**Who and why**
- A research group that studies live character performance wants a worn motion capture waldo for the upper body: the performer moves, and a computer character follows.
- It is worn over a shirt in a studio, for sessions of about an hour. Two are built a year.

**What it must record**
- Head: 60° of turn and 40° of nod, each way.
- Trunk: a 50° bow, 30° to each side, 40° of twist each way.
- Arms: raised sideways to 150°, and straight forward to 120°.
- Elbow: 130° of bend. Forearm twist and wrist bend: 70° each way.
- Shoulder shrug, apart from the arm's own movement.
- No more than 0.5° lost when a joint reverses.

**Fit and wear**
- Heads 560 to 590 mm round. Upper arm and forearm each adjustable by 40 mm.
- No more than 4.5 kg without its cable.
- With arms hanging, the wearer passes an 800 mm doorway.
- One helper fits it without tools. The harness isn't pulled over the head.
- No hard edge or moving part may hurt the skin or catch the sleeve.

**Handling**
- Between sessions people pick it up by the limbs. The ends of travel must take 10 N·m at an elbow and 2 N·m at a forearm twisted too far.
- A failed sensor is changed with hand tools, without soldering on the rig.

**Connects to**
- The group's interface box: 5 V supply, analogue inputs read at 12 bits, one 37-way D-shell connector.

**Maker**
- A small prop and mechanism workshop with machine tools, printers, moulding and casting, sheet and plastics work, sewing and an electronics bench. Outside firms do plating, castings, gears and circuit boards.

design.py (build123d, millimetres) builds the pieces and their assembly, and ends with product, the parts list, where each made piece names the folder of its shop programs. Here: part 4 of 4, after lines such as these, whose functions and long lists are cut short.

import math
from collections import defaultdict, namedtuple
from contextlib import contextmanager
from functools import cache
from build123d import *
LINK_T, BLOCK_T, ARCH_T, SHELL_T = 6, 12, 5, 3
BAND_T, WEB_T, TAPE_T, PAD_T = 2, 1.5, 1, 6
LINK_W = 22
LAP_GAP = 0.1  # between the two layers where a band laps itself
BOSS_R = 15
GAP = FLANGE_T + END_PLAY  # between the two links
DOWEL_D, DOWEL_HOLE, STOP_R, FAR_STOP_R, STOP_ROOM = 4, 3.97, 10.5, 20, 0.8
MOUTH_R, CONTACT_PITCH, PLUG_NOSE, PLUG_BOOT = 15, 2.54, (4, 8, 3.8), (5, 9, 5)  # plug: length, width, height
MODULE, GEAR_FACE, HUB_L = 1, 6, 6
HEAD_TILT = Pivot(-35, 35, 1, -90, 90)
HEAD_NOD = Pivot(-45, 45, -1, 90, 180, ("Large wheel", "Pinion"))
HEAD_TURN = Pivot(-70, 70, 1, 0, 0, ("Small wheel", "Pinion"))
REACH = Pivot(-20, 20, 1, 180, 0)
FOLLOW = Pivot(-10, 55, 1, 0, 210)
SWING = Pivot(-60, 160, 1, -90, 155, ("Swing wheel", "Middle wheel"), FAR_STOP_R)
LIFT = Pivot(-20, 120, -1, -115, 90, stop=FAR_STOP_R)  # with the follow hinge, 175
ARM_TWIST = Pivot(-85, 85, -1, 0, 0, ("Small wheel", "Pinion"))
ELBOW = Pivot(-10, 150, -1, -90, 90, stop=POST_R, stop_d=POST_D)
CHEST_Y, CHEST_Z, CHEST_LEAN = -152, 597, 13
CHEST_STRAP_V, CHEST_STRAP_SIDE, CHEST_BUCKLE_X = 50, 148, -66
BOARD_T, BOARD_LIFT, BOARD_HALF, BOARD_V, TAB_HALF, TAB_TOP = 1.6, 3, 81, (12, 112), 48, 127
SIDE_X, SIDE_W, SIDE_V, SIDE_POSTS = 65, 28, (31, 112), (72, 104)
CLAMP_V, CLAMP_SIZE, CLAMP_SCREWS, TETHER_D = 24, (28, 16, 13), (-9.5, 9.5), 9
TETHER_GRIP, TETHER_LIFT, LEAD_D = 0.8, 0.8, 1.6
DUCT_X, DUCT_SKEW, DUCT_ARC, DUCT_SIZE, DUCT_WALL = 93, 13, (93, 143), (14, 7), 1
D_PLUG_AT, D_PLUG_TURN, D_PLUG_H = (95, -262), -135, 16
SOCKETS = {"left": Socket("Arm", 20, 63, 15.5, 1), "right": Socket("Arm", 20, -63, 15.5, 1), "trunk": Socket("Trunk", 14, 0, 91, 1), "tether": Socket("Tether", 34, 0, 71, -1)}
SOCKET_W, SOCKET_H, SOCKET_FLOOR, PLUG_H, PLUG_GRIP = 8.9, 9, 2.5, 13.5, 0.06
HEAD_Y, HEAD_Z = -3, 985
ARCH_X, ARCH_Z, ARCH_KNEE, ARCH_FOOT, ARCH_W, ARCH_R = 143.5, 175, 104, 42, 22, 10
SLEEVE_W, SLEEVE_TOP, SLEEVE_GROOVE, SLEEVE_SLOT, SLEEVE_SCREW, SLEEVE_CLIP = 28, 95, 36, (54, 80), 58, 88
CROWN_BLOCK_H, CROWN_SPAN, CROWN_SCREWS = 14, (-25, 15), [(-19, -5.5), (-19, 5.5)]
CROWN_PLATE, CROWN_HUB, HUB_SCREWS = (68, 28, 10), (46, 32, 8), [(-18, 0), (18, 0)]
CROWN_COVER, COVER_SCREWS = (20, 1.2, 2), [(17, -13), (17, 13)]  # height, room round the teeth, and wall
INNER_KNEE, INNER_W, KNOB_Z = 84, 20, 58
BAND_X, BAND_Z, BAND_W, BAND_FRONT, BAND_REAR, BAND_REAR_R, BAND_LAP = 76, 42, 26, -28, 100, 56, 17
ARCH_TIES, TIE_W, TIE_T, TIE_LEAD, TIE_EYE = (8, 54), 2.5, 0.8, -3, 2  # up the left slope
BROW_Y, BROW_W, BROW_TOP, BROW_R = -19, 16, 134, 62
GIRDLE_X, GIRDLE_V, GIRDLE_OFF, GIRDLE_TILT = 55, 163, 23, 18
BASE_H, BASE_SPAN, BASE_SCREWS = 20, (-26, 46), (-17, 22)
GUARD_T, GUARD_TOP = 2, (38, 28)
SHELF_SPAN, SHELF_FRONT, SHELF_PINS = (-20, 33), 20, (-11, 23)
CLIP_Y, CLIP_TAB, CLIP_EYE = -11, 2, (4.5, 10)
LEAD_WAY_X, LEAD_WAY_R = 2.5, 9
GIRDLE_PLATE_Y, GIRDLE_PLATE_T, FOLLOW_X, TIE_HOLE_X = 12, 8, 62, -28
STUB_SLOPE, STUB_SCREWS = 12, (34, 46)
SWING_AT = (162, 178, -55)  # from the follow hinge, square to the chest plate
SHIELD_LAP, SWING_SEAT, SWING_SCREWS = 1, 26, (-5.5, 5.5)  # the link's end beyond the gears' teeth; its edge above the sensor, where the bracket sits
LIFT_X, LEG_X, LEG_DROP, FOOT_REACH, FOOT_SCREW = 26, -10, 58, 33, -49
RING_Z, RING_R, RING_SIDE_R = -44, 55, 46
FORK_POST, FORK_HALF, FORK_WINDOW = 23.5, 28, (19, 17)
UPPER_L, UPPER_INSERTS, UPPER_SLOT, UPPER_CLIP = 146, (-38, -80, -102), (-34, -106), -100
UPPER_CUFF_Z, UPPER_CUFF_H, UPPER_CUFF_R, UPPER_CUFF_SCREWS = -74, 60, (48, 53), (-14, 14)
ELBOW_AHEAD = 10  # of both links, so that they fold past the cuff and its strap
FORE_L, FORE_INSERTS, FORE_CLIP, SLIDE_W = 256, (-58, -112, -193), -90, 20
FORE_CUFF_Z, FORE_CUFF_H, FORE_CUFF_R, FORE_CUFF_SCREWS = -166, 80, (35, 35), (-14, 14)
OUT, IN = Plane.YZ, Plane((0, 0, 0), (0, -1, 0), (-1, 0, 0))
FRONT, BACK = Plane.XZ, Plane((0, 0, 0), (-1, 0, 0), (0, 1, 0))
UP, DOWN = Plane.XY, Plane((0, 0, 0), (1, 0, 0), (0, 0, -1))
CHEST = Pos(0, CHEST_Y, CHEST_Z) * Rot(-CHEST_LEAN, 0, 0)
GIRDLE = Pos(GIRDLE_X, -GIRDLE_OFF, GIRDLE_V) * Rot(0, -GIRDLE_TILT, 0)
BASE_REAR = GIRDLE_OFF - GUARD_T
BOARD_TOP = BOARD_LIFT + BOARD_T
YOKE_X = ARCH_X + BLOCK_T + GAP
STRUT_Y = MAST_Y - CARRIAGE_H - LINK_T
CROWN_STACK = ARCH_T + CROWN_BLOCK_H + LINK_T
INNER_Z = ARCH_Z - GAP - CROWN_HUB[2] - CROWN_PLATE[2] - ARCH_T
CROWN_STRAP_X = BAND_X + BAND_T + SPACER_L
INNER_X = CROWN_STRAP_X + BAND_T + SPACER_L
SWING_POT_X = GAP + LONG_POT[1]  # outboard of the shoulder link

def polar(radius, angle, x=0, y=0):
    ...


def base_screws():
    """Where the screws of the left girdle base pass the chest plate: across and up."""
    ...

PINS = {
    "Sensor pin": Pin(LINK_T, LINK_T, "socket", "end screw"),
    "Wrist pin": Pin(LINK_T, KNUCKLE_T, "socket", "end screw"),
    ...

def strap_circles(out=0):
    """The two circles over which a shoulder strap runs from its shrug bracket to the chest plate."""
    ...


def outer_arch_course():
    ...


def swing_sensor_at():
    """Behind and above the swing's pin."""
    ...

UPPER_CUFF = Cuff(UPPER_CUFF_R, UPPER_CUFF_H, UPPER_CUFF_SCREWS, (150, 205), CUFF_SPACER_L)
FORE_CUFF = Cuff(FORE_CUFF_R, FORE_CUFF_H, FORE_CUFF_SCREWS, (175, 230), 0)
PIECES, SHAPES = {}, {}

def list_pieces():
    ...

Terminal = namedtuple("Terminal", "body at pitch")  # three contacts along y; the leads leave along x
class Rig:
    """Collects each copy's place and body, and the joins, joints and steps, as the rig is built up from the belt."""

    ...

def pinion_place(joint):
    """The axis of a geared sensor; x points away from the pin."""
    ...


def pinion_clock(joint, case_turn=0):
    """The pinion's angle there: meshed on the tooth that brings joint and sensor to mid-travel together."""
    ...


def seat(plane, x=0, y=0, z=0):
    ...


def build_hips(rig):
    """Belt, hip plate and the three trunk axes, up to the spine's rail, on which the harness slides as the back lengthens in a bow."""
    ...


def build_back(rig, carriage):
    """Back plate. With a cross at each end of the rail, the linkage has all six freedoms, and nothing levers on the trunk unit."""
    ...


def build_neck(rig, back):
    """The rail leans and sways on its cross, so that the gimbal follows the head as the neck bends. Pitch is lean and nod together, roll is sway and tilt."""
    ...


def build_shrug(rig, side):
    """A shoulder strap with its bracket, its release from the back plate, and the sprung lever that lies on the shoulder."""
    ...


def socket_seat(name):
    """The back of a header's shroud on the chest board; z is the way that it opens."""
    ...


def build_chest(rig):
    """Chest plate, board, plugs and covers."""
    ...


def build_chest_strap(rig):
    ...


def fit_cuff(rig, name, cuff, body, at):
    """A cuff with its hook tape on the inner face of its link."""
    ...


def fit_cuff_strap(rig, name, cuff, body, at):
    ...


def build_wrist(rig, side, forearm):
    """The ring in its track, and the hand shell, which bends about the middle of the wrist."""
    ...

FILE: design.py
def build_shoulder(rig, side, swing, lift, square):
    """Shoulder link, knuckle and lift arm. The swing's gears and sensor are outboard of the link, and only the pin's flat head faces the arm."""
    link, knuckle, outboard = swing.bearing_body, swing.pin_body, swing.bearing * Rot(0, 0, 180) * Rot(180, 0, 0)
    curved = rig.put(f"{side.title()} shoulder link", link, square)
    rig.bushes(swing, curved)
    with rig.group("knuckle", swing.pin, way=(0, 0, -1)):
        block = rig.put("Shoulder knuckle", knuckle, lift.bearing * Pos(0, 0, BLOCK_T / 2))
        rig.bushes(lift, block, BLOCK_T)
        leg = rig.pin_link("Lift arm", lift, BLOCK_T)
        rig.direct(lift, block, leg, "Long sensor pin")
        clocked = swing.pin * Rot(0, 0, SWING.dowel + 180)
        wheel = rig.round("Swing wheel", knuckle, clocked * Pos(0, 0, -GAP - GEAR_FACE), travel=10)
        deep = PINS["Swing pin"].seat
        rig.stop(swing, rig.dowel(deep + LINK_T, knuckle, clocked * Pos(-SWING.stop, 0, 0.5 - GAP - deep), block, wheel), curved)
    rig.join(rig.pin("Swing pin", swing, block, clocked, cross_way=(0, 0, -1)), wheel, "press")
    at, upright = pinion_place(swing), 90 - SWING.sensor
    clock, mount = pinion_clock(swing, upright), outboard * Pos(swing_sensor_at())
    with rig.group("swing sensor", mount, way=(*polar(1, 180 - SWING.sensor), 0), travel=35):
        rig.put("Swing bracket", link, mount * Plane((0, 0, 0), (0, 0, 1), (-1, 0, 0)).location)
        rig.sensor("Geared sensor", swing, at * Rot(0, 0, upright) * Pos(0, 0, -SWING_POT_X) * Rot(0, 180, 0), swing.name + " pinion", 180 + upright - clock, SHELL_T)
        rig.mesh(swing, wheel, at * Rot(0, 0, clock) * Pos(0, 0, -GAP) * Rot(180, 0, 0), way=(0, 0, -1))
    rig.screws("ISO7380", 3, 10, link, mount * seat(BACK, 0, SWING_SEAT + SHELL_T, -LINK_T / 2), *[(x, 0) for x in SWING_SCREWS])
    return leg


def build_arm(rig, side):
    """The upper arm twists on a pin beside it, so that its pose is worked out from the whole chain, in which every hinge is read."""
    girdle, link, knuckle, shoulder, upper, fore = (f"{side} {name}" for name in ("girdle", "shoulder link", "knuckle", "shoulder", "upper arm", "forearm"))
    reach = rig.hinge(f"{side} reach", REACH, "chest", girdle, UP.location, CHEST * GIRDLE, carried=True, after={f"{side} lift": 50})
    hinge_at = Pos(FOLLOW_X, -GIRDLE_PLATE_Y, BLOCK_T + BOSS_R)
    follow = rig.hinge(f"{side} follow", FOLLOW, girdle, link, hinge_at * seat(BACK, 0, GAP), reach.frame, carried=True, after={f"{side} lift": 35})
    square = follow.frame * Pos(0, -GAP, 0) * Rot(0, GIRDLE_TILT, 0)
    swing = rig.hinge(f"{side} swing", SWING, link, knuckle, IN.location, square * Pos(SWING_AT) * Rot(CHEST_LEAN, 0, 0), after={f"{side} lift": 60})
    lift = rig.hinge(f"{side} lift", LIFT, knuckle, shoulder, seat(BACK, LIFT_X, -BLOCK_T / 2), swing.frame, after={f"{side} follow": 25, f"{side} arm twist": -15})
    twist = rig.hinge(f"{side} arm twist", ARM_TWIST, shoulder, upper, seat(DOWN, LEG_X, -GAP - BLOCK_T / 2, -LEG_DROP - GAP), lift.frame, carried=True, after={f"{side} lift": 30})
    elbow = rig.hinge(f"{side} elbow", ELBOW, upper, fore, seat(OUT, LINK_T / 2, -ELBOW_AHEAD, -UPPER_L), twist.frame, after={f"{side} lift": 30, f"{side} arm twist": -35})
    forearm = rig.frames[fore] = elbow.frame * Pos(0, ELBOW_AHEAD, 0)

    # Girdle block: its two screws also hold the chest plate to the shoulder strap
    rig.put("Girdle guard", "chest", CHEST * GIRDLE * seat(FRONT, 0, BASE_REAR + GUARD_T / 2))
    with rig.group("girdle block", CHEST, way=(0, -1, 0)):
        shelf = rig.put(f"{side.title()} girdle shelf", girdle, reach.bearing * Pos(0, 0, BLOCK_T / 2))
        rig.bushes(reach, shelf, BLOCK_T)
        cheek = rig.put("Girdle plate", girdle, reach.frame * hinge_at * seat(FRONT, 0, -GIRDLE_PLATE_T / 2))
        rig.screws("ISO10642", 3, 20, girdle, reach.frame * DOWN.location, *[(x, GIRDLE_PLATE_Y + GIRDLE_PLATE_T / 2) for x in SHELF_PINS])
        rig.direct(reach, shelf, rig.pin_link("Girdle base", reach, BASE_H), "Reach pin")
        rig.screwed_clip(girdle, girdle, reach.frame * Pos(SHELF_SPAN[1], CLIP_Y, BLOCK_T / 2))
        rig.flat(follow, rig.bearing_link("Link stub", follow), cheek)
    rig.screws("ISO10642", 3, 16, "chest", CHEST * BACK.offset(2 * SHELL_T).location, *[(-x, up) for x, up in base_screws()])

    with rig.group("arm", square, way=(0, -1, 0), travel=12):
        leg = build_shoulder(rig, side, swing, lift, square)

        # Upper arm
        bracket, pinion_at = rig.geared_link("Twist bracket", twist)
        rig.geared(twist, bracket, leg, pinion_at)
        with rig.group("fork", twist.frame * OUT.location, way=(0, -1, 0)):
            fork = rig.put("Upper arm fork", upper, twist.frame * OUT.location)
            rig.inserts(upper, twist.frame * OUT.offset(LINK_T / 2).location, fork, UPPER_INSERTS)
        rig.screws("ISO7380", 3, 12, upper, twist.frame, (0, FORK_POST), (0, -FORK_POST))
        loop_at = lift.frame * Pos(-FOOT_REACH, -GAP - BLOCK_T / 2, RING_Z)
        rig.round("Arm loop", shoulder, loop_at, way=None, in_place="wound")
        inside = loop_at * seat(IN, -2 * WEB_T - LAP_GAP, 0, FOOT_SCREW - RING_Z)
        rig.fasten("Washer M4", shoulder, inside, (0, 0))
        rig.screws("ISO7380", 4, 12, shoulder, inside, (0, 0, 0.8))
        cuff_at = twist.frame * Pos(-LINK_T / 2 - UPPER_CUFF.spacer, 0, UPPER_CUFF_Z)
        fit_cuff(rig, "Upper", UPPER_CUFF, upper, cuff_at)
        outer = rig.bearing_link("Elbow link", elbow)
        rig.fasten("Link thumb screw", upper, twist.frame * OUT.offset(1.5 * LINK_T).location, *[(0, z) for z in UPPER_INSERTS[::2]])
        rig.screwed_clip(upper, upper, twist.frame * Plane((LINK_T, LINK_W / 2, UPPER_CLIP), (0, 1, 0), (0, 0, -1)).location)
        fit_cuff_strap(rig, "Upper", UPPER_CUFF, upper, cuff_at)

        # Forearm
        with rig.group("forearm link", elbow.pin, way=(0, 0, -1)):
            inner = rig.pin_link("Forearm link", elbow)
            rig.inserts(fore, forearm * seat(OUT, -GAP), inner, FORE_INSERTS)
            rig.stop(elbow, rig.stop_post(elbow, inner), outer)
        rig.direct(elbow, None, inner, hood=True)
        cuff_at = forearm * Pos(-GAP - LINK_T, 0, FORE_CUFF_Z)
        fit_cuff(rig, "Forearm", FORE_CUFF, fore, cuff_at)
        rig.put("Forearm slide", fore, forearm * seat(OUT, LINK_T / 2 - GAP))
        rig.fasten("Link thumb screw", fore, forearm * seat(OUT, LINK_T - GAP), *[(0, z) for z in FORE_INSERTS[::2]])
        rig.screwed_clip(fore, fore, forearm * Plane((-GAP - LINK_T / 2, LINK_W / 2, FORE_CLIP), (0, 1, 0), (0, 0, -1)).location)
        fit_cuff_strap(rig, "Forearm", FORE_CUFF, fore, cuff_at)
        build_wrist(rig, side, forearm)
    rig.screws("ISO7380", 4, 18, link, square * seat(FRONT, 0, GAP - LINK_T), *[polar(x, STUB_SLOPE) for x in STUB_SCREWS])
    rig.nuts(4, link, square * seat(BACK, 0, GAP + LINK_T), *[polar(x, 180 - STUB_SLOPE) for x in STUB_SCREWS])
    rig.frames[link] = square


def build_head(rig, carriage):
    tilt = rig.hinge("head tilt", HEAD_TILT, "neck", "yoke", seat(BACK, 0, STRUT_Y, HEAD_Z), after={"neck slide": 40})  # at rest, the yoke meets a shoulder at 28
    level = tilt.frame * Pos(0, HEAD_Y - STRUT_Y, 0)
    nod = rig.hinge("head nod", HEAD_NOD, "yoke", "arch", seat(IN, -YOKE_X), level)
    arch = nod.frame * Pos(YOKE_X, 0, 0)
    idle = nod._replace(bearing=level * seat(OUT, YOKE_X), pin=arch * seat(OUT, YOKE_X))
    turn = rig.hinge("head turn", HEAD_TURN, "arch", "head", seat(UP, 0, 0, ARCH_Z), arch)
    head = turn.frame * Pos(0, 0, -ARCH_Z)

    cheek = rig.bearing_link("Strut plate", tilt, way=(0, 0, -1))
    rig.on_carriage("neck", "neck", carriage)
    yoke = rig.put("Head yoke", "yoke", level, way=(0, -1, 0))
    rig.direct(tilt, cheek, yoke)
    rig.bushes(nod, yoke)
    rig.bushes(idle, yoke)
    pinion_at = rig.geared_sensor(nod)
    sleeves = [rig.put("Arch sleeve", "arch", joint.pin * Pos(0, 0, -GAP - BLOCK_T / 2) * Rot(0, 180, 0)) for joint in (nod, idle)]
    rig.geared(nod, yoke, sleeves[0], pinion_at, "Nod pin")
    rig.pin("Idle pin", idle, sleeves[1], idle.pin)
    rig.screwed_clip("arch", "arch", arch * Plane((ARCH_X + (BLOCK_T + ARCH_T) / 2, SLEEVE_W / 2, SLEEVE_CLIP), (0, 1, 0), (0, 0, 1)).location)

    with rig.group("gimbal", arch, travel=60):
        outer = rig.put("Outer arch", "arch", arch * FRONT.location)
        for plane in (OUT, IN):
            rig.inserts("arch", arch * plane.offset(ARCH_X + ARCH_T).location, outer, [SLEEVE_SCREW])
        block = rig.put("Crown block", "arch", turn.bearing * Pos(0, 0, ARCH_T + CROWN_BLOCK_H / 2))
        stop_dowel = rig.dowel(22, "arch", turn.bearing * Pos(*polar(STOP_R, HEAD_TURN.dowel), -GAP - CROWN_HUB[2] + 1), outer, block, way=(0, 0, -1))
        with rig.group("crown bracket", turn.bearing):
            bracket = rig.put("Crown bracket", "arch", turn.bearing * Pos(0, 0, CROWN_STACK - LINK_T / 2))
            pinion_at = rig.geared_sensor(turn, CROWN_STACK)
        rig.screws("ISO10642", 3, CROWN_STACK, "arch", turn.bearing * DOWN.location, *CROWN_SCREWS)
        rig.bushes(turn, outer, CROWN_STACK, bracket)
        hub = rig.pin_link("Crown hub", turn, CROWN_HUB[2])
        rig.stop(turn, stop_dowel, hub)
        rig.geared(turn, None, hub, pinion_at, "Crown pin")
        rig.put("Crown cover", "arch", turn.bearing * Pos(0, 0, CROWN_STACK))
        rig.screws("ISO7380", 3, 25, "arch", turn.bearing * Pos(0, 0, CROWN_STACK + CROWN_COVER[0]), *COVER_SCREWS)
        rig.put("Crown plate", "head", head * Pos(0, 0, INNER_Z + ARCH_T + CROWN_PLATE[2] / 2), way=(0, 0, -1))
        rig.put("Inner arch", "head", head * FRONT.location, way=(0, -1, 0))
        rig.screws("ISO10642", 3, 22, "head", head * seat(DOWN, 0, 0, INNER_Z), *HUB_SCREWS)
        for n, up in enumerate(ARCH_TIES):
            course = outer_arch_course()
            face = course.at(course.legs[2].start + up)
            tie_at = arch * FRONT.location * Plane(face.origin, -face.y_dir, -face.x_dir).location
            rig.join(rig.put("Cable tie", "arch", tie_at, way=None, in_place="tied"), outer, "tie")
            rig.eyes[f"tie {n + 1}"] = "arch", tie_at * Pos(TIE_LEAD, TIE_EYE)
    for plane in (OUT, IN):  # the legs are set to the head's height, and clamped by hand
        rig.fasten("Arch thumb screw", "arch", arch * plane.offset(ARCH_X + BLOCK_T).location, (0, SLEEVE_SCREW))

    with rig.group("headgear", head, way=(0, 0, -1), travel=40):
        strip = rig.put("Headband", "head", head * Pos(0, 0, BAND_Z))
        rig.join(rig.put("Sweatband", "head", head * Pos(0, 0, BAND_Z), way=(0, -1, 0)), strip, "glue")
        lining = rig.put("Band lining", "head", head * Pos(0, 0, BAND_Z), way=(0, 0, -1), travel=45)
        rig.join(lining, strip, "glue")
        rear = head * seat(BACK, 0, BAND_REAR, BAND_Z)
        rig.screws("ISO7380", 4, 12, "head", rear * Rot(0, 180, 0), (0, 0))
        rig.fasten("Knurled nut", "head", rear, (0, 0, 2 * BAND_T + LAP_GAP))
        rig.join(rig.put("Nape pad", "head", head * Pos(0, 0, BAND_Z), way=(0, -1, 0)), lining, "glue")
        over = head * seat(FRONT, 0, BROW_Y)
        brow = rig.put("Brow strap", "head", over, way=(0, 1, 0), travel=40)
        rig.join(rig.put("Crown pad", "head", over, way=(0, -1, 0)), brow, "glue")
        for plane in (OUT, IN):
            temple = head * Pos(0, BROW_Y, BAND_Z) * plane.offset(BAND_X).location
            rig.screws("ISO7380", 3, 8, "head", temple * Rot(0, 180, 0), (0, 0))
            rig.nuts(3, "head", temple, (0, 0, 2 * BAND_T))
    rig.put("Crown strap", "head", head * FRONT.location, way=(0, 0, -1))
    for plane in (OUT, IN):  # each knob squeezes band, spacers, strap and arch together
        pivot = head * Pos(0, 0, KNOB_Z) * plane.location
        rig.round("White spacer", "head", pivot * Pos(0, 0, BAND_X + BAND_T), way=(0, -1, 0))
        rig.round("Black spacer", "head", pivot * Pos(0, 0, CROWN_STRAP_X + BAND_T), way=(0, -1, 0))
        rig.screws("ISO7380", 4, 45, "head", pivot * Pos(0, 0, BAND_X) * Rot(0, 180, 0), (0, 0))
        rig.round("Head knob", "head", pivot * Pos(0, 0, INNER_X + ARCH_T), travel=14)
    rig.frames.update(yoke=level, arch=arch)


# ================================================================ leads
STRANDS = ("#b51f30 rubber", "#e3c6c8 rubber", "#191a35 rubber")  # 5 V, wipers, return
LANE = 3.6

# Ways of the leads, in the frame of the link that each point goes with; a lone name is the eye of that clip
TO_REACH = ["girdle", ("girdle", (34, 3, 30), (14, 5, 39), (-16, 5, 40), (-34, 3, 40), (-35, 0, 31))]
TO_FOLLOW = [("girdle", (-30, -2, 33), (-22, -5, 41), (10, -4, 39))]
TO_SHRUG = [("chest", (90, 32, 867), (72, 70, 866), (54, 100, 852), (54, 120, 843))]
TO_SWING = [("chest", (106, 30, 867), (122, 56, 869), (146, 68, 890)), ("shoulder link", (88, 180, 130), (138, 182, 118), (168, 190, 78), (178, 200, 40), (188, 207, 14))]
TO_LIFT = [("shoulder link", (194, 212, 10), (208, 228, 8)), ("knuckle", (52, 66, 12), (48, 62, -30), (30, 32, -42))]
TO_ARM_TWIST = [("knuckle", (25, 30, -34)), ("shoulder", (24, 48, -18), (46, 50, -34)), ("upper arm", (62, 14, 6))]
TO_ELBOW = [("upper arm", (60, 12, 0), (66, 54, -28), (44, 44, -68)), "upper arm", ("upper arm", (20, 20, -132), (25, 16, -158), (27, 9, -181), (27, -7, -182))]
TO_WRIST_TWIST = [
    ("upper arm", (27, 0, -181), (36, 40, -186)), ("forearm", (22, 36, -56)), "forearm",
    ("forearm", (11, 14, -126), (10, 28, -165), (32, 38, -186), (78, 22, -202), (78, 10, -220))]  # with slack for the forearm's longest setting
TO_WRIST_BEND = [  # a free bight of 190 between its two clips, of which a full twist takes 140
    ("forearm", (62, 10, -234), (52, 38, -234), (16, 50, -238)), "track", ("forearm", (-53, 86, -242), (-78, 104, -268)),
    ("wrist", (-42, 98, -56), (-30, 70, -64)), "wrist", ("wrist", (20, 70, -63), (6, 77, -62))]
OVER_SHOULDER = [("chest", (86, 32, 867), (66, 66, 868), (42, 104, 856), (44, 138, 838))]
TO_NECK_LEAN = [("chest", (52, 150, 774), (44, 164, 786), (40, 164, 818), (32, 158, 826))]
TO_NECK_SWAY = [("chest", (36, 166, 824), (46, 190, 806)), ("mast", (24, 28, -26), (4, 25, -36))]
TO_HEAD_TILT = [("mast", (-12, 26, -38), (-52, 32, -18), (-74, 22, 38), (-46, 0, 68)), "neck", ("neck", (-36, 182, 930), (-12, 186, 946))]
TO_HEAD_NOD = [("neck", (-9, 192, 952), (-34, 192, 958), (-52, 180, 976)), ("yoke", (-64, 162, 20), (-100, 122, 20), (-128, 88, 20), (-139, 68, 5))]
TO_HEAD_TURN = [  # with slack for the full nod, and a loop for the highest setting of the arch
    ("neck", (9, 194, 946), (34, 198, 948), (54, 186, 974)), ("yoke", (64, 162, 20), (110, 114, 20), (152, 62, 24)),
    ("arch", (146, 30, 56)), "arch", ("arch", (146, 22, 108), (155, 17, 108), (156, 6, 103)), "tie 1", "tie 2", ("arch", (80, 2, 183), (62, 0, 188))]
TO_BACK_LEAN = [("chest", (-50, 143, 768), (0, 143, 746)), "trunk"]
TO_BACK_SWAY = [("chest", (36, 166, 672), (46, 190, 654)), ("hanger", (24, 205, 612), (4, 202, 602))]
TO_TRUNK_TWIST = ["hanger", ("hanger", (-56, 200, 548)), ("trunk fork", (-100, 30, 76), (-116, 22, 22), (-92, 2, -2), (-64, -14, 22), (-42, -19, 44))]
TO_TRUNK_TILT = [("trunk fork", (-32, -12, 38), (-34, 12, 10), (-24, 24, -30), (-5, 24, -37))]
TO_TRUNK_BEND = [("trunk fork", (10, 26, -34), (44, 28, -14)), ("hips", (58, 191, 460), (42, 167, 467))]
TETHER_WAY = [
    ("chest", (-7, -178, 568)),
    ("hips", (-23, -186, 512), (-34, -186, 453), (-35, -186, 394), (-30, -186, 334), (-20, -186, 266), (2, -186, 177), (24, -192, 90), (52, -219, 22))]


def on_chest(x, up, out):
    return "chest", (CHEST * Pos(x, -out, up)).position


def plug_terminal(name, across, lift=0):
    return Terminal("chest", socket_seat(name) * Plane((across, -lift, PLUG_H), (0, 0, 1), (0, 1, 0)).location, CONTACT_PITCH)


def way_points(rig, side, table):
    points = []
    for entry in table:
        if isinstance(entry, str):
            body, eye = rig.eyes[f"{side} {entry}".strip()]
            mouths = [(eye * Pos(0, 0, z)).position for z in (-8, 8)]
            points += [(body, p) for p in sorted(mouths, key=lambda p: (p - points[-1][1]).length if points else 0)]
            continue
        body, *spots = entry
        body = f"{side} {body}" if f"{side} {body}" in rig.frames else body
        points += [(body, (rig.frames.get(body, Location()) * Pos(spot)).position) for spot in spots]
    return points


def over_strap(lane):
    """Behind the girdle block, up the shoulder strap and through its duct."""
    y, z, radius = strap_circles(SHELL_T + DUCT_SIZE[1] / 2)[1]
    spots = ((0, -BASE_H - 5), (0, -2), (4, 18), (20, 34))
    behind = [("chest", (CHEST * GIRDLE * Pos(LEAD_WAY_X + lane * LANE + x, BASE_REAR - 2.4, up)).position) for x, up in spots]
    arc = [polar(radius, angle, y, z) for angle in range(DUCT_ARC[1] + 10, DUCT_ARC[0] - 3, -12)]
    slant = math.tan(math.radians(DUCT_SKEW))
    return behind + [("chest", Vector(DUCT_X + (a - y + radius / 3) * slant + lane * LANE, a, b)) for a, b in arc]


def headings(start, points, end):
    spots = [start.at.position, *[p for _, p in points], end.at.position]
    return [((b - a).normalized() + (c - b).normalized()).normalized() for a, b, c in zip(spots, spots[1:], spots[2:])]


def run_lead(rig, start, points, end):
    """Three twisted strands from one terminal to the next. They are crimped in the plugs, two to a contact where the loom runs on"""
    first, last = Plane(start.at), Plane(end.at)
    for n, finish in enumerate(STRANDS):
        through, across = [[start.body, first.origin + first.y_dir * (n - 1) * start.pitch, first.x_dir]], first.y_dir
        for k, ((body, point), heading) in enumerate(zip(points, headings(start, points, end))):
            across = (across - heading * across.dot(heading)).normalized()
            through.append([body, point + across.rotate(Axis((0, 0, 0), heading), 120 * (1 - n) + 100 * k) * 0.6 * LEAD_D, heading])
        through.append([end.body, last.origin + last.y_dir * (n - 1) * end.pitch, -last.x_dir])
        rig.cables.append({"d": LEAD_D, "finish": finish, "through": [[body, rig.world(point), rig.world(way)] for body, point, way in through]})


def wire_arm(rig, side):
    x, out = SIDE_X, BOARD_TOP + 6

    def sensor(name):
        return rig.terminals[f"{side} {name}"]

    def from_plug(pin, lane, *rest):
        return plug_terminal("left", pin), [on_chest(x + lane, v, out) for v in (CHEST_STRAP_V, BOARD_V[1] - 4)] + [point for part in rest for point in part]

    run_lead(rig, *from_plug(8, 12, [on_chest(x + 39, 134, 26)], way_points(rig, side, TO_REACH)), sensor("reach"))
    run_lead(rig, sensor("reach"), way_points(rig, side, TO_FOLLOW), sensor("follow"))
    run_lead(rig, *from_plug(-8, -8, over_strap(0), way_points(rig, side, TO_SHRUG)), sensor("shrug"))
    run_lead(rig, *from_plug(0, 7, over_strap(1), way_points(rig, side, TO_SWING)), sensor("swing"))
    chain = {"swing": None, "lift": TO_LIFT, "arm twist": TO_ARM_TWIST, "elbow": TO_ELBOW, "wrist twist": TO_WRIST_TWIST, "wrist bend": TO_WRIST_BEND}
    for before, (name, table) in zip(chain, list(chain.items())[1:]):
        run_lead(rig, sensor(before), way_points(rig, side, table), sensor(name))


def wire_trunk_and_head(rig):
    ends, up = rig.terminals, SOCKETS["trunk"].up

    def mirrored(points):
        return [(body, Vector(-p.X, p.Y, p.Z)) for body, p in points]

    rise = [on_chest(16, up + 32, BOARD_TOP + 6), on_chest(46, up + 33, BOARD_TOP + 5), *over_strap(-1), *way_points(rig, "", OVER_SHOULDER)]
    run_lead(rig, plug_terminal("trunk", 4), rise, ends["head plug"])
    run_lead(rig, plug_terminal("trunk", -4), mirrored(rise), ends["trunk plug"])
    for before, table, name in (
        ("head socket", TO_NECK_LEAN, "neck lean"), ("neck lean", TO_NECK_SWAY, "neck sway"), ("neck sway", TO_HEAD_TILT, "head tilt"),
        ("head tilt", TO_HEAD_NOD, "head nod"), ("head tilt", TO_HEAD_TURN, "head turn"),
        ("trunk socket", TO_BACK_LEAN, "back lean"), ("back lean", TO_BACK_SWAY, "back sway"), ("back sway", TO_TRUNK_TWIST, "trunk twist"),
        ("trunk twist", TO_TRUNK_TILT, "trunk tilt"), ("trunk tilt", TO_TRUNK_BEND, "trunk bend"),
    ):
        run_lead(rig, ends[before], way_points(rig, "", table), ends[name])


def wire_tether(rig):
    """From its plug on the board, through the clamp that squeezes its jacket, to the plug for the interface box."""
    height = CLAMP_SIZE[2] + (TETHER_GRIP - TETHER_D) / 2
    at = Pos(D_PLUG_AT) * Rot(0, 0, D_PLUG_TURN)
    rig.put("Tether D plug", "hips", at)
    start, end = plug_terminal("tether", 0, TETHER_LIFT), Terminal("hips", at * Pos(0, 0, D_PLUG_H / 2) * Rot(0, 0, -90), 0)
    points = [*[on_chest(0, CLAMP_V + y * CLAMP_SIZE[1] / 2, BOARD_TOP + height) for y in (1, -1)], *way_points(rig, "", TETHER_WAY)]
    ways = [Plane(start.at).x_dir] * 3 + headings(start, points, end)[2:] + [-Plane(end.at).x_dir]
    points = [(start.body, start.at.position), *points, (end.body, end.at.position)]
    rig.cables.append({"d": TETHER_D, "finish": "#7d8391 rubber", "through": [[body, rig.world(point), rig.world(way)] for (body, point), way in zip(points, ways)]})


def build():
    list_pieces()
    rig = Rig()
    carriage = build_neck(rig, build_back(rig, build_hips(rig)))
    sides = (("right", -1), ("left", 1))
    for side, rig.side in sides:
        build_shrug(rig, side)
    build_chest(rig)
    build_chest_strap(rig)
    for side, rig.side in sides:
        build_arm(rig, side)
        wire_arm(rig, side)
    build_head(rig, carriage)
    wire_trunk_and_head(rig)
    wire_tether(rig)
    return rig


SHOW = [
    (0.7, {"left shrug": 20, "right shrug": 25, "left follow": 15, "right follow": 15, "left lift": -12, "right lift": -12}),
    (1.2, {"left swing": 97, "left lift": 8, "left arm twist": -20, "left elbow": -35, "left follow": 5, "left shrug": 8,
           "right swing": 45, "right lift": 15, "right arm twist": -20, "right elbow": 100, "right follow": 5, "right shrug": 10}),
    (1.1, {"left swing": 0, "right swing": 0, "left lift": 70, "right lift": 70, "left elbow": 45, "right elbow": 45, "left shrug": 12, "right shrug": 17,
           "left follow": 12, "right follow": 12, "left arm twist": -60, "right arm twist": -40, "head turn": -25, "neck slide": 20, "spine slide": 10}),
    (1.1, {"left swing": 70, "left lift": 60, "left arm twist": -25, "left elbow": 10, "left wrist twist": 60, "left wrist bend": 60, "left reach": 10, "right swing": -15,
           "right lift": 35, "right reach": -8, "right shrug": 0, "right follow": 0, "right wrist twist": -70, "trunk twist": -20, "trunk tilt": -10, "back sway": -4,
           "head turn": -70, "head tilt": -12, "neck sway": -4}),
    (1.1, {"right swing": 70, "right lift": 60, "right arm twist": -10, "right elbow": 10, "right wrist twist": 40, "right wrist bend": 40, "right reach": 10, "right shrug": 20,
           "right follow": 12, "left swing": -15, "left lift": 35, "left reach": -8, "left shrug": 0, "left follow": 0, "left elbow": 60, "left wrist twist": -50,
           "left wrist bend": -15, "trunk twist": 20, "trunk tilt": 10, "back sway": 4, "head turn": 20, "head tilt": 6, "neck sway": 4}),
    (1.0, {"left swing": 25, "right swing": 25, "right lift": 35, "left reach": 0, "right reach": 0, "right shrug": 0, "right follow": 0, "right elbow": 60,
           "right wrist bend": -30, "trunk twist": 0, "trunk tilt": 0, "trunk bend": 18, "back sway": 0, "back lean": 8, "spine slide": 45, "head turn": -25, "head tilt": -4,
           "head nod": 20, "neck lean": 10, "neck sway": 0}),
]
SHOW.append((1.0, {name: 0 for _, move in SHOW for name in move}))

if __name__ == "__main__":
    rig = build()
    shape = cache(lambda maker: maker())

    def copies(piece):
        return [at * shape(SHAPES[piece]) for at in rig.places[piece]]

    assembly = Compound(children=[
        *copies("Hip plate"),  # Hip plate
        *copies("Hip bracket"),  # Hip bracket
        *copies("Bush"),  # Bush
        *copies("Countersunk screw M4x12"),  # Countersunk screw M4x12
        *copies("Belt buckle"),  # Belt buckle
        *copies("Belt"),  # Belt
        *copies("Rivet 3x5.5"),  # Rivet 3x5.5
        *copies("Hip pad"),  # Hip pad
        *copies("Trunk cross"),  # Trunk cross
        *copies("Stop dowel 4x24"),  # Stop dowel 4x24
        *copies("Long sensor pin"),  # Long sensor pin
        *copies("End washer"),  # End washer
        *copies("Button screw M3x6"),  # Button screw M3x6
        *copies("Sensor bracket"),  # Sensor bracket
        *copies("Direct sensor"),  # Direct sensor
        *copies("Direct sensor shaft"),  # Direct sensor shaft
        *copies("Sensor nut"),  # Sensor nut
        *copies("Sensor plug"),  # Sensor plug
        *copies("Set screw M3x4"),  # Set screw M3x4
        *copies("Button screw M3x8"),  # Button screw M3x8
        *copies("Tilt plate"),  # Tilt plate
        *copies("Stop dowel 4x16"),  # Stop dowel 4x16
        *copies("Trunk pin"),  # Trunk pin
        *copies("Cross pin 2x12"),  # Cross pin 2x12
        *copies("Twist shelf"),  # Twist shelf
        *copies("Spine foot"),  # Spine foot
        *copies("Button screw M3x14"),  # Button screw M3x14
        *copies("Long guide rail"),  # Long guide rail
        *copies("Long guide carriage"),  # Long guide carriage
        *copies("Cap screw M3x10"),  # Cap screw M3x10
        *copies("Neck cross"),  # Neck cross
        *copies("Neck bracket"),  # Neck bracket
        *copies("Stop dowel 4x18"),  # Stop dowel 4x18
        *copies("Neck pin"),  # Neck pin
        *copies("Hanger plate"),  # Hanger plate
        *copies("Countersunk screw M3x8"),  # Countersunk screw M3x8
        *copies("Lead clip"),  # Lead clip
        *copies("Back plate"),  # Back plate
        *copies("Countersunk screw M3x10"),  # Countersunk screw M3x10
        *copies("Lock nut M3"),  # Lock nut M3
        *copies("Back socket"),  # Back socket
        *copies("Rivet 3x5"),  # Rivet 3x5
        *copies("Back plug"),  # Back plug
        *copies("Mast plate"),  # Mast plate
        *copies("Guide rail"),  # Guide rail
        *copies("Guide carriage"),  # Guide carriage
        *copies("Back pad"),  # Back pad
        *copies("Shrug bracket"),  # Shrug bracket
        *copies("Geared sensor"),  # Geared sensor
        *copies("Geared sensor shaft"),  # Geared sensor shaft
        *copies("Insert"),  # Insert
        *copies("Release peg 4x12"),  # Release peg 4x12
        *copies("Spring post 4x24"),  # Spring post 4x24
        *copies("Right shoulder strap"),  # Right shoulder strap
        *copies("Right neck trim"),  # Right neck trim
        *copies("Right lead duct"),  # Right lead duct
        *copies("Release thumb screw"),  # Release thumb screw
        *copies("Shrug arm"),  # Shrug arm
        *copies("Gear pin"),  # Gear pin
        *copies("Large wheel"),  # Large wheel
        *copies("Set screw M3x8"),  # Set screw M3x8
        *copies("Pinion"),  # Pinion
        *copies("Spring post 4x16"),  # Spring post 4x16
        *copies("Shrug spring"),  # Shrug spring
        *copies("Shrug lever"),  # Shrug lever
        *copies("Shrug pad"),  # Shrug pad
        *copies("Button screw M3x12"),  # Button screw M3x12
        *copies("Left shoulder strap"),  # Left shoulder strap
        *copies("Left neck trim"),  # Left neck trim
        *copies("Left lead duct"),  # Left lead duct
        *copies("Chest plate"),  # Chest plate
        *copies("Board spacer"),  # Board spacer
        *copies("Chest board"),  # Chest board
        *copies("Arm socket"),  # Arm socket
        *copies("Arm plug"),  # Arm plug
        *copies("Trunk socket"),  # Trunk socket
        *copies("Trunk plug"),  # Trunk plug
        *copies("Tether socket"),  # Tether socket
        *copies("Tether plug"),  # Tether plug
        *copies("Countersunk screw M3x12"),  # Countersunk screw M3x12
        *copies("Cover post"),  # Cover post
        *copies("Side cover post"),  # Side cover post
        *copies("Tether clamp"),  # Tether clamp
        *copies("Countersunk screw M3x14"),  # Countersunk screw M3x14
        *copies("Clamp cap"),  # Clamp cap
        *copies("Chest pad"),  # Chest pad
        *copies("Centre cover"),  # Centre cover
        *copies("Cover thumb screw"),  # Cover thumb screw
        *copies("Side cover"),  # Side cover
        *copies("Button screw M3x10"),  # Button screw M3x10
        *copies("Chest buckle"),  # Chest buckle
        *copies("Chest strap"),  # Chest strap
        *copies("Rivet 3x4.5"),  # Rivet 3x4.5
        *copies("Girdle guard"),  # Girdle guard
        *copies("Right girdle shelf"),  # Right girdle shelf
        *copies("Girdle plate"),  # Girdle plate
        *copies("Countersunk screw M3x20"),  # Countersunk screw M3x20
        *copies("Girdle base"),  # Girdle base
        *copies("Reach pin"),  # Reach pin
        *copies("Link stub"),  # Link stub
        *copies("Stop dowel 4x14"),  # Stop dowel 4x14
        *copies("Follow pin"),  # Follow pin
        *copies("Flat sensor"),  # Flat sensor
        *copies("Flat sensor rotor"),  # Flat sensor rotor
        *copies("Countersunk screw M3x16"),  # Countersunk screw M3x16
        *copies("Right shoulder link"),  # Right shoulder link
        *copies("Shoulder knuckle"),  # Shoulder knuckle
        *copies("Lift arm"),  # Lift arm
        *copies("Swing wheel"),  # Swing wheel
        *copies("Stop dowel 4x22"),  # Stop dowel 4x22
        *copies("Swing pin"),  # Swing pin
        *copies("Swing bracket"),  # Swing bracket
        *copies("Middle wheel"),  # Middle wheel
        *copies("Twist bracket"),  # Twist bracket
        *copies("Small wheel"),  # Small wheel
        *copies("Upper arm fork"),  # Upper arm fork
        *copies("Arm loop"),  # Arm loop
        *copies("Washer M4"),  # Washer M4
        *copies("Button screw M4x12"),  # Button screw M4x12
        *copies("Cuff spacer"),  # Cuff spacer
        *copies("Upper cuff"),  # Upper cuff
        *copies("Upper hook tape"),  # Upper hook tape
        *copies("Countersunk screw M3x22"),  # Countersunk screw M3x22
        *copies("Elbow link"),  # Elbow link
        *copies("Link thumb screw"),  # Link thumb screw
        *copies("Upper cuff strap"),  # Upper cuff strap
        *copies("Forearm link"),  # Forearm link
        *copies("Stop post"),  # Stop post
        *copies("Sensor pin"),  # Sensor pin
        *copies("Hood spacer"),  # Hood spacer
        *copies("Elbow hood"),  # Elbow hood
        *copies("Button screw M3x30"),  # Button screw M3x30
        *copies("Forearm cuff"),  # Forearm cuff
        *copies("Forearm hook tape"),  # Forearm hook tape
        *copies("Forearm slide"),  # Forearm slide
        *copies("Forearm cuff strap"),  # Forearm cuff strap
        *copies("Wrist ring"),  # Wrist ring
        *copies("Wrist plate"),  # Wrist plate
        *copies("Wrist block"),  # Wrist block
        *copies("Stop dowel 4x10"),  # Stop dowel 4x10
        *copies("Wrist wheel"),  # Wrist wheel
        *copies("Wrist cheek"),  # Wrist cheek
        *copies("Hand knuckle"),  # Hand knuckle
        *copies("Wrist pin"),  # Wrist pin
        *copies("Right hand shell"),  # Right hand shell
        *copies("Hand boss"),  # Hand boss
        *copies("Palm strap"),  # Palm strap
        *copies("Right hand liner"),  # Right hand liner
        *copies("Hand pad"),  # Hand pad
        *copies("Wrist strap"),  # Wrist strap
        *copies("Washer M3"),  # Washer M3
        *copies("Button screw M4x18"),  # Button screw M4x18
        *copies("Lock nut M4"),  # Lock nut M4
        *copies("Left girdle shelf"),  # Left girdle shelf
        *copies("Left shoulder link"),  # Left shoulder link
        *copies("Left hand shell"),  # Left hand shell
        *copies("Left hand liner"),  # Left hand liner
        *copies("Strut plate"),  # Strut plate
        *copies("Head yoke"),  # Head yoke
        *copies("Stop dowel 4x12"),  # Stop dowel 4x12
        *copies("Arch sleeve"),  # Arch sleeve
        *copies("Nod pin"),  # Nod pin
        *copies("Idle pin"),  # Idle pin
        *copies("Outer arch"),  # Outer arch

        *copies("Crown block"),  # Crown block
        *copies("Crown bracket"),  # Crown bracket
        *copies("Countersunk screw M3x25"),  # Countersunk screw M3x25
        *copies("Crown hub"),  # Crown hub
        *copies("Crown pin"),  # Crown pin
        *copies("Crown cover"),  # Crown cover
        *copies("Button screw M3x25"),  # Button screw M3x25
        *copies("Crown plate"),  # Crown plate
        *copies("Inner arch"),  # Inner arch
        *copies("Cable tie"),  # Cable tie
        *copies("Arch thumb screw"),  # Arch thumb screw
        *copies("Headband"),  # Headband
        *copies("Sweatband"),  # Sweatband
        *copies("Band lining"),  # Band lining
        *copies("Knurled nut"),  # Knurled nut
        *copies("Nape pad"),  # Nape pad
        *copies("Brow strap"),  # Brow strap
        *copies("Crown pad"),  # Crown pad
        *copies("Crown strap"),  # Crown strap
        *copies("White spacer"),  # White spacer
        *copies("Black spacer"),  # Black spacer
        *copies("Button screw M4x45"),  # Button screw M4x45
        *copies("Head knob"),  # Head knob
        *copies("Tether D plug"),  # Tether D plug
    ])

    product = {
        "name": "Upper-body motion capture waldo",
        "yearly": 2,
        "pieces": {name: PIECES[name] for name in rig.places},
        "bodies": rig.bodies,
        "joins": rig.joins,
        "joints": rig.joints,
        "stops": rig.stops,
        "couples": rig.couples,
        "springs": rig.springs,
        "drives": [],  # the wearer moves every axis
        "tools": rig.tools,
        # Supply: one rail, 5 V at 17 mA, from the interface box through the 34-core tether and the board's 100 mA fuse. No motor, brake, fan or stop button.
        # Each of the 28 sensors takes 0.5 mA; its wiper has a filter and a buffer of its own on the chest board, and one core of the tether.
        # Each lead is three strands: 5 V and return loop from plug to plug, and the pale one is a bundle that drops one wiper core at each
        # Left and right arm plugs: reach and follow; shrug; and, over the shoulder, swing, lift, arm twist, elbow, wrist twist and wrist bend.
        # Trunk plug: through the left duct and back plug, neck lean and sway, head tilt, nod and turn;
        # through the right ones, back lean and sway, trunk twist, tilt and bend.
        "cables": rig.cables,
        "order": rig.order,
        "show": [{"move": move, "seconds": seconds} for seconds, move in SHOW],
        "stands": False,
        "spec": {"grams": 3900, "volts": 5},  # the mass is an estimate, added up from the pieces
    }
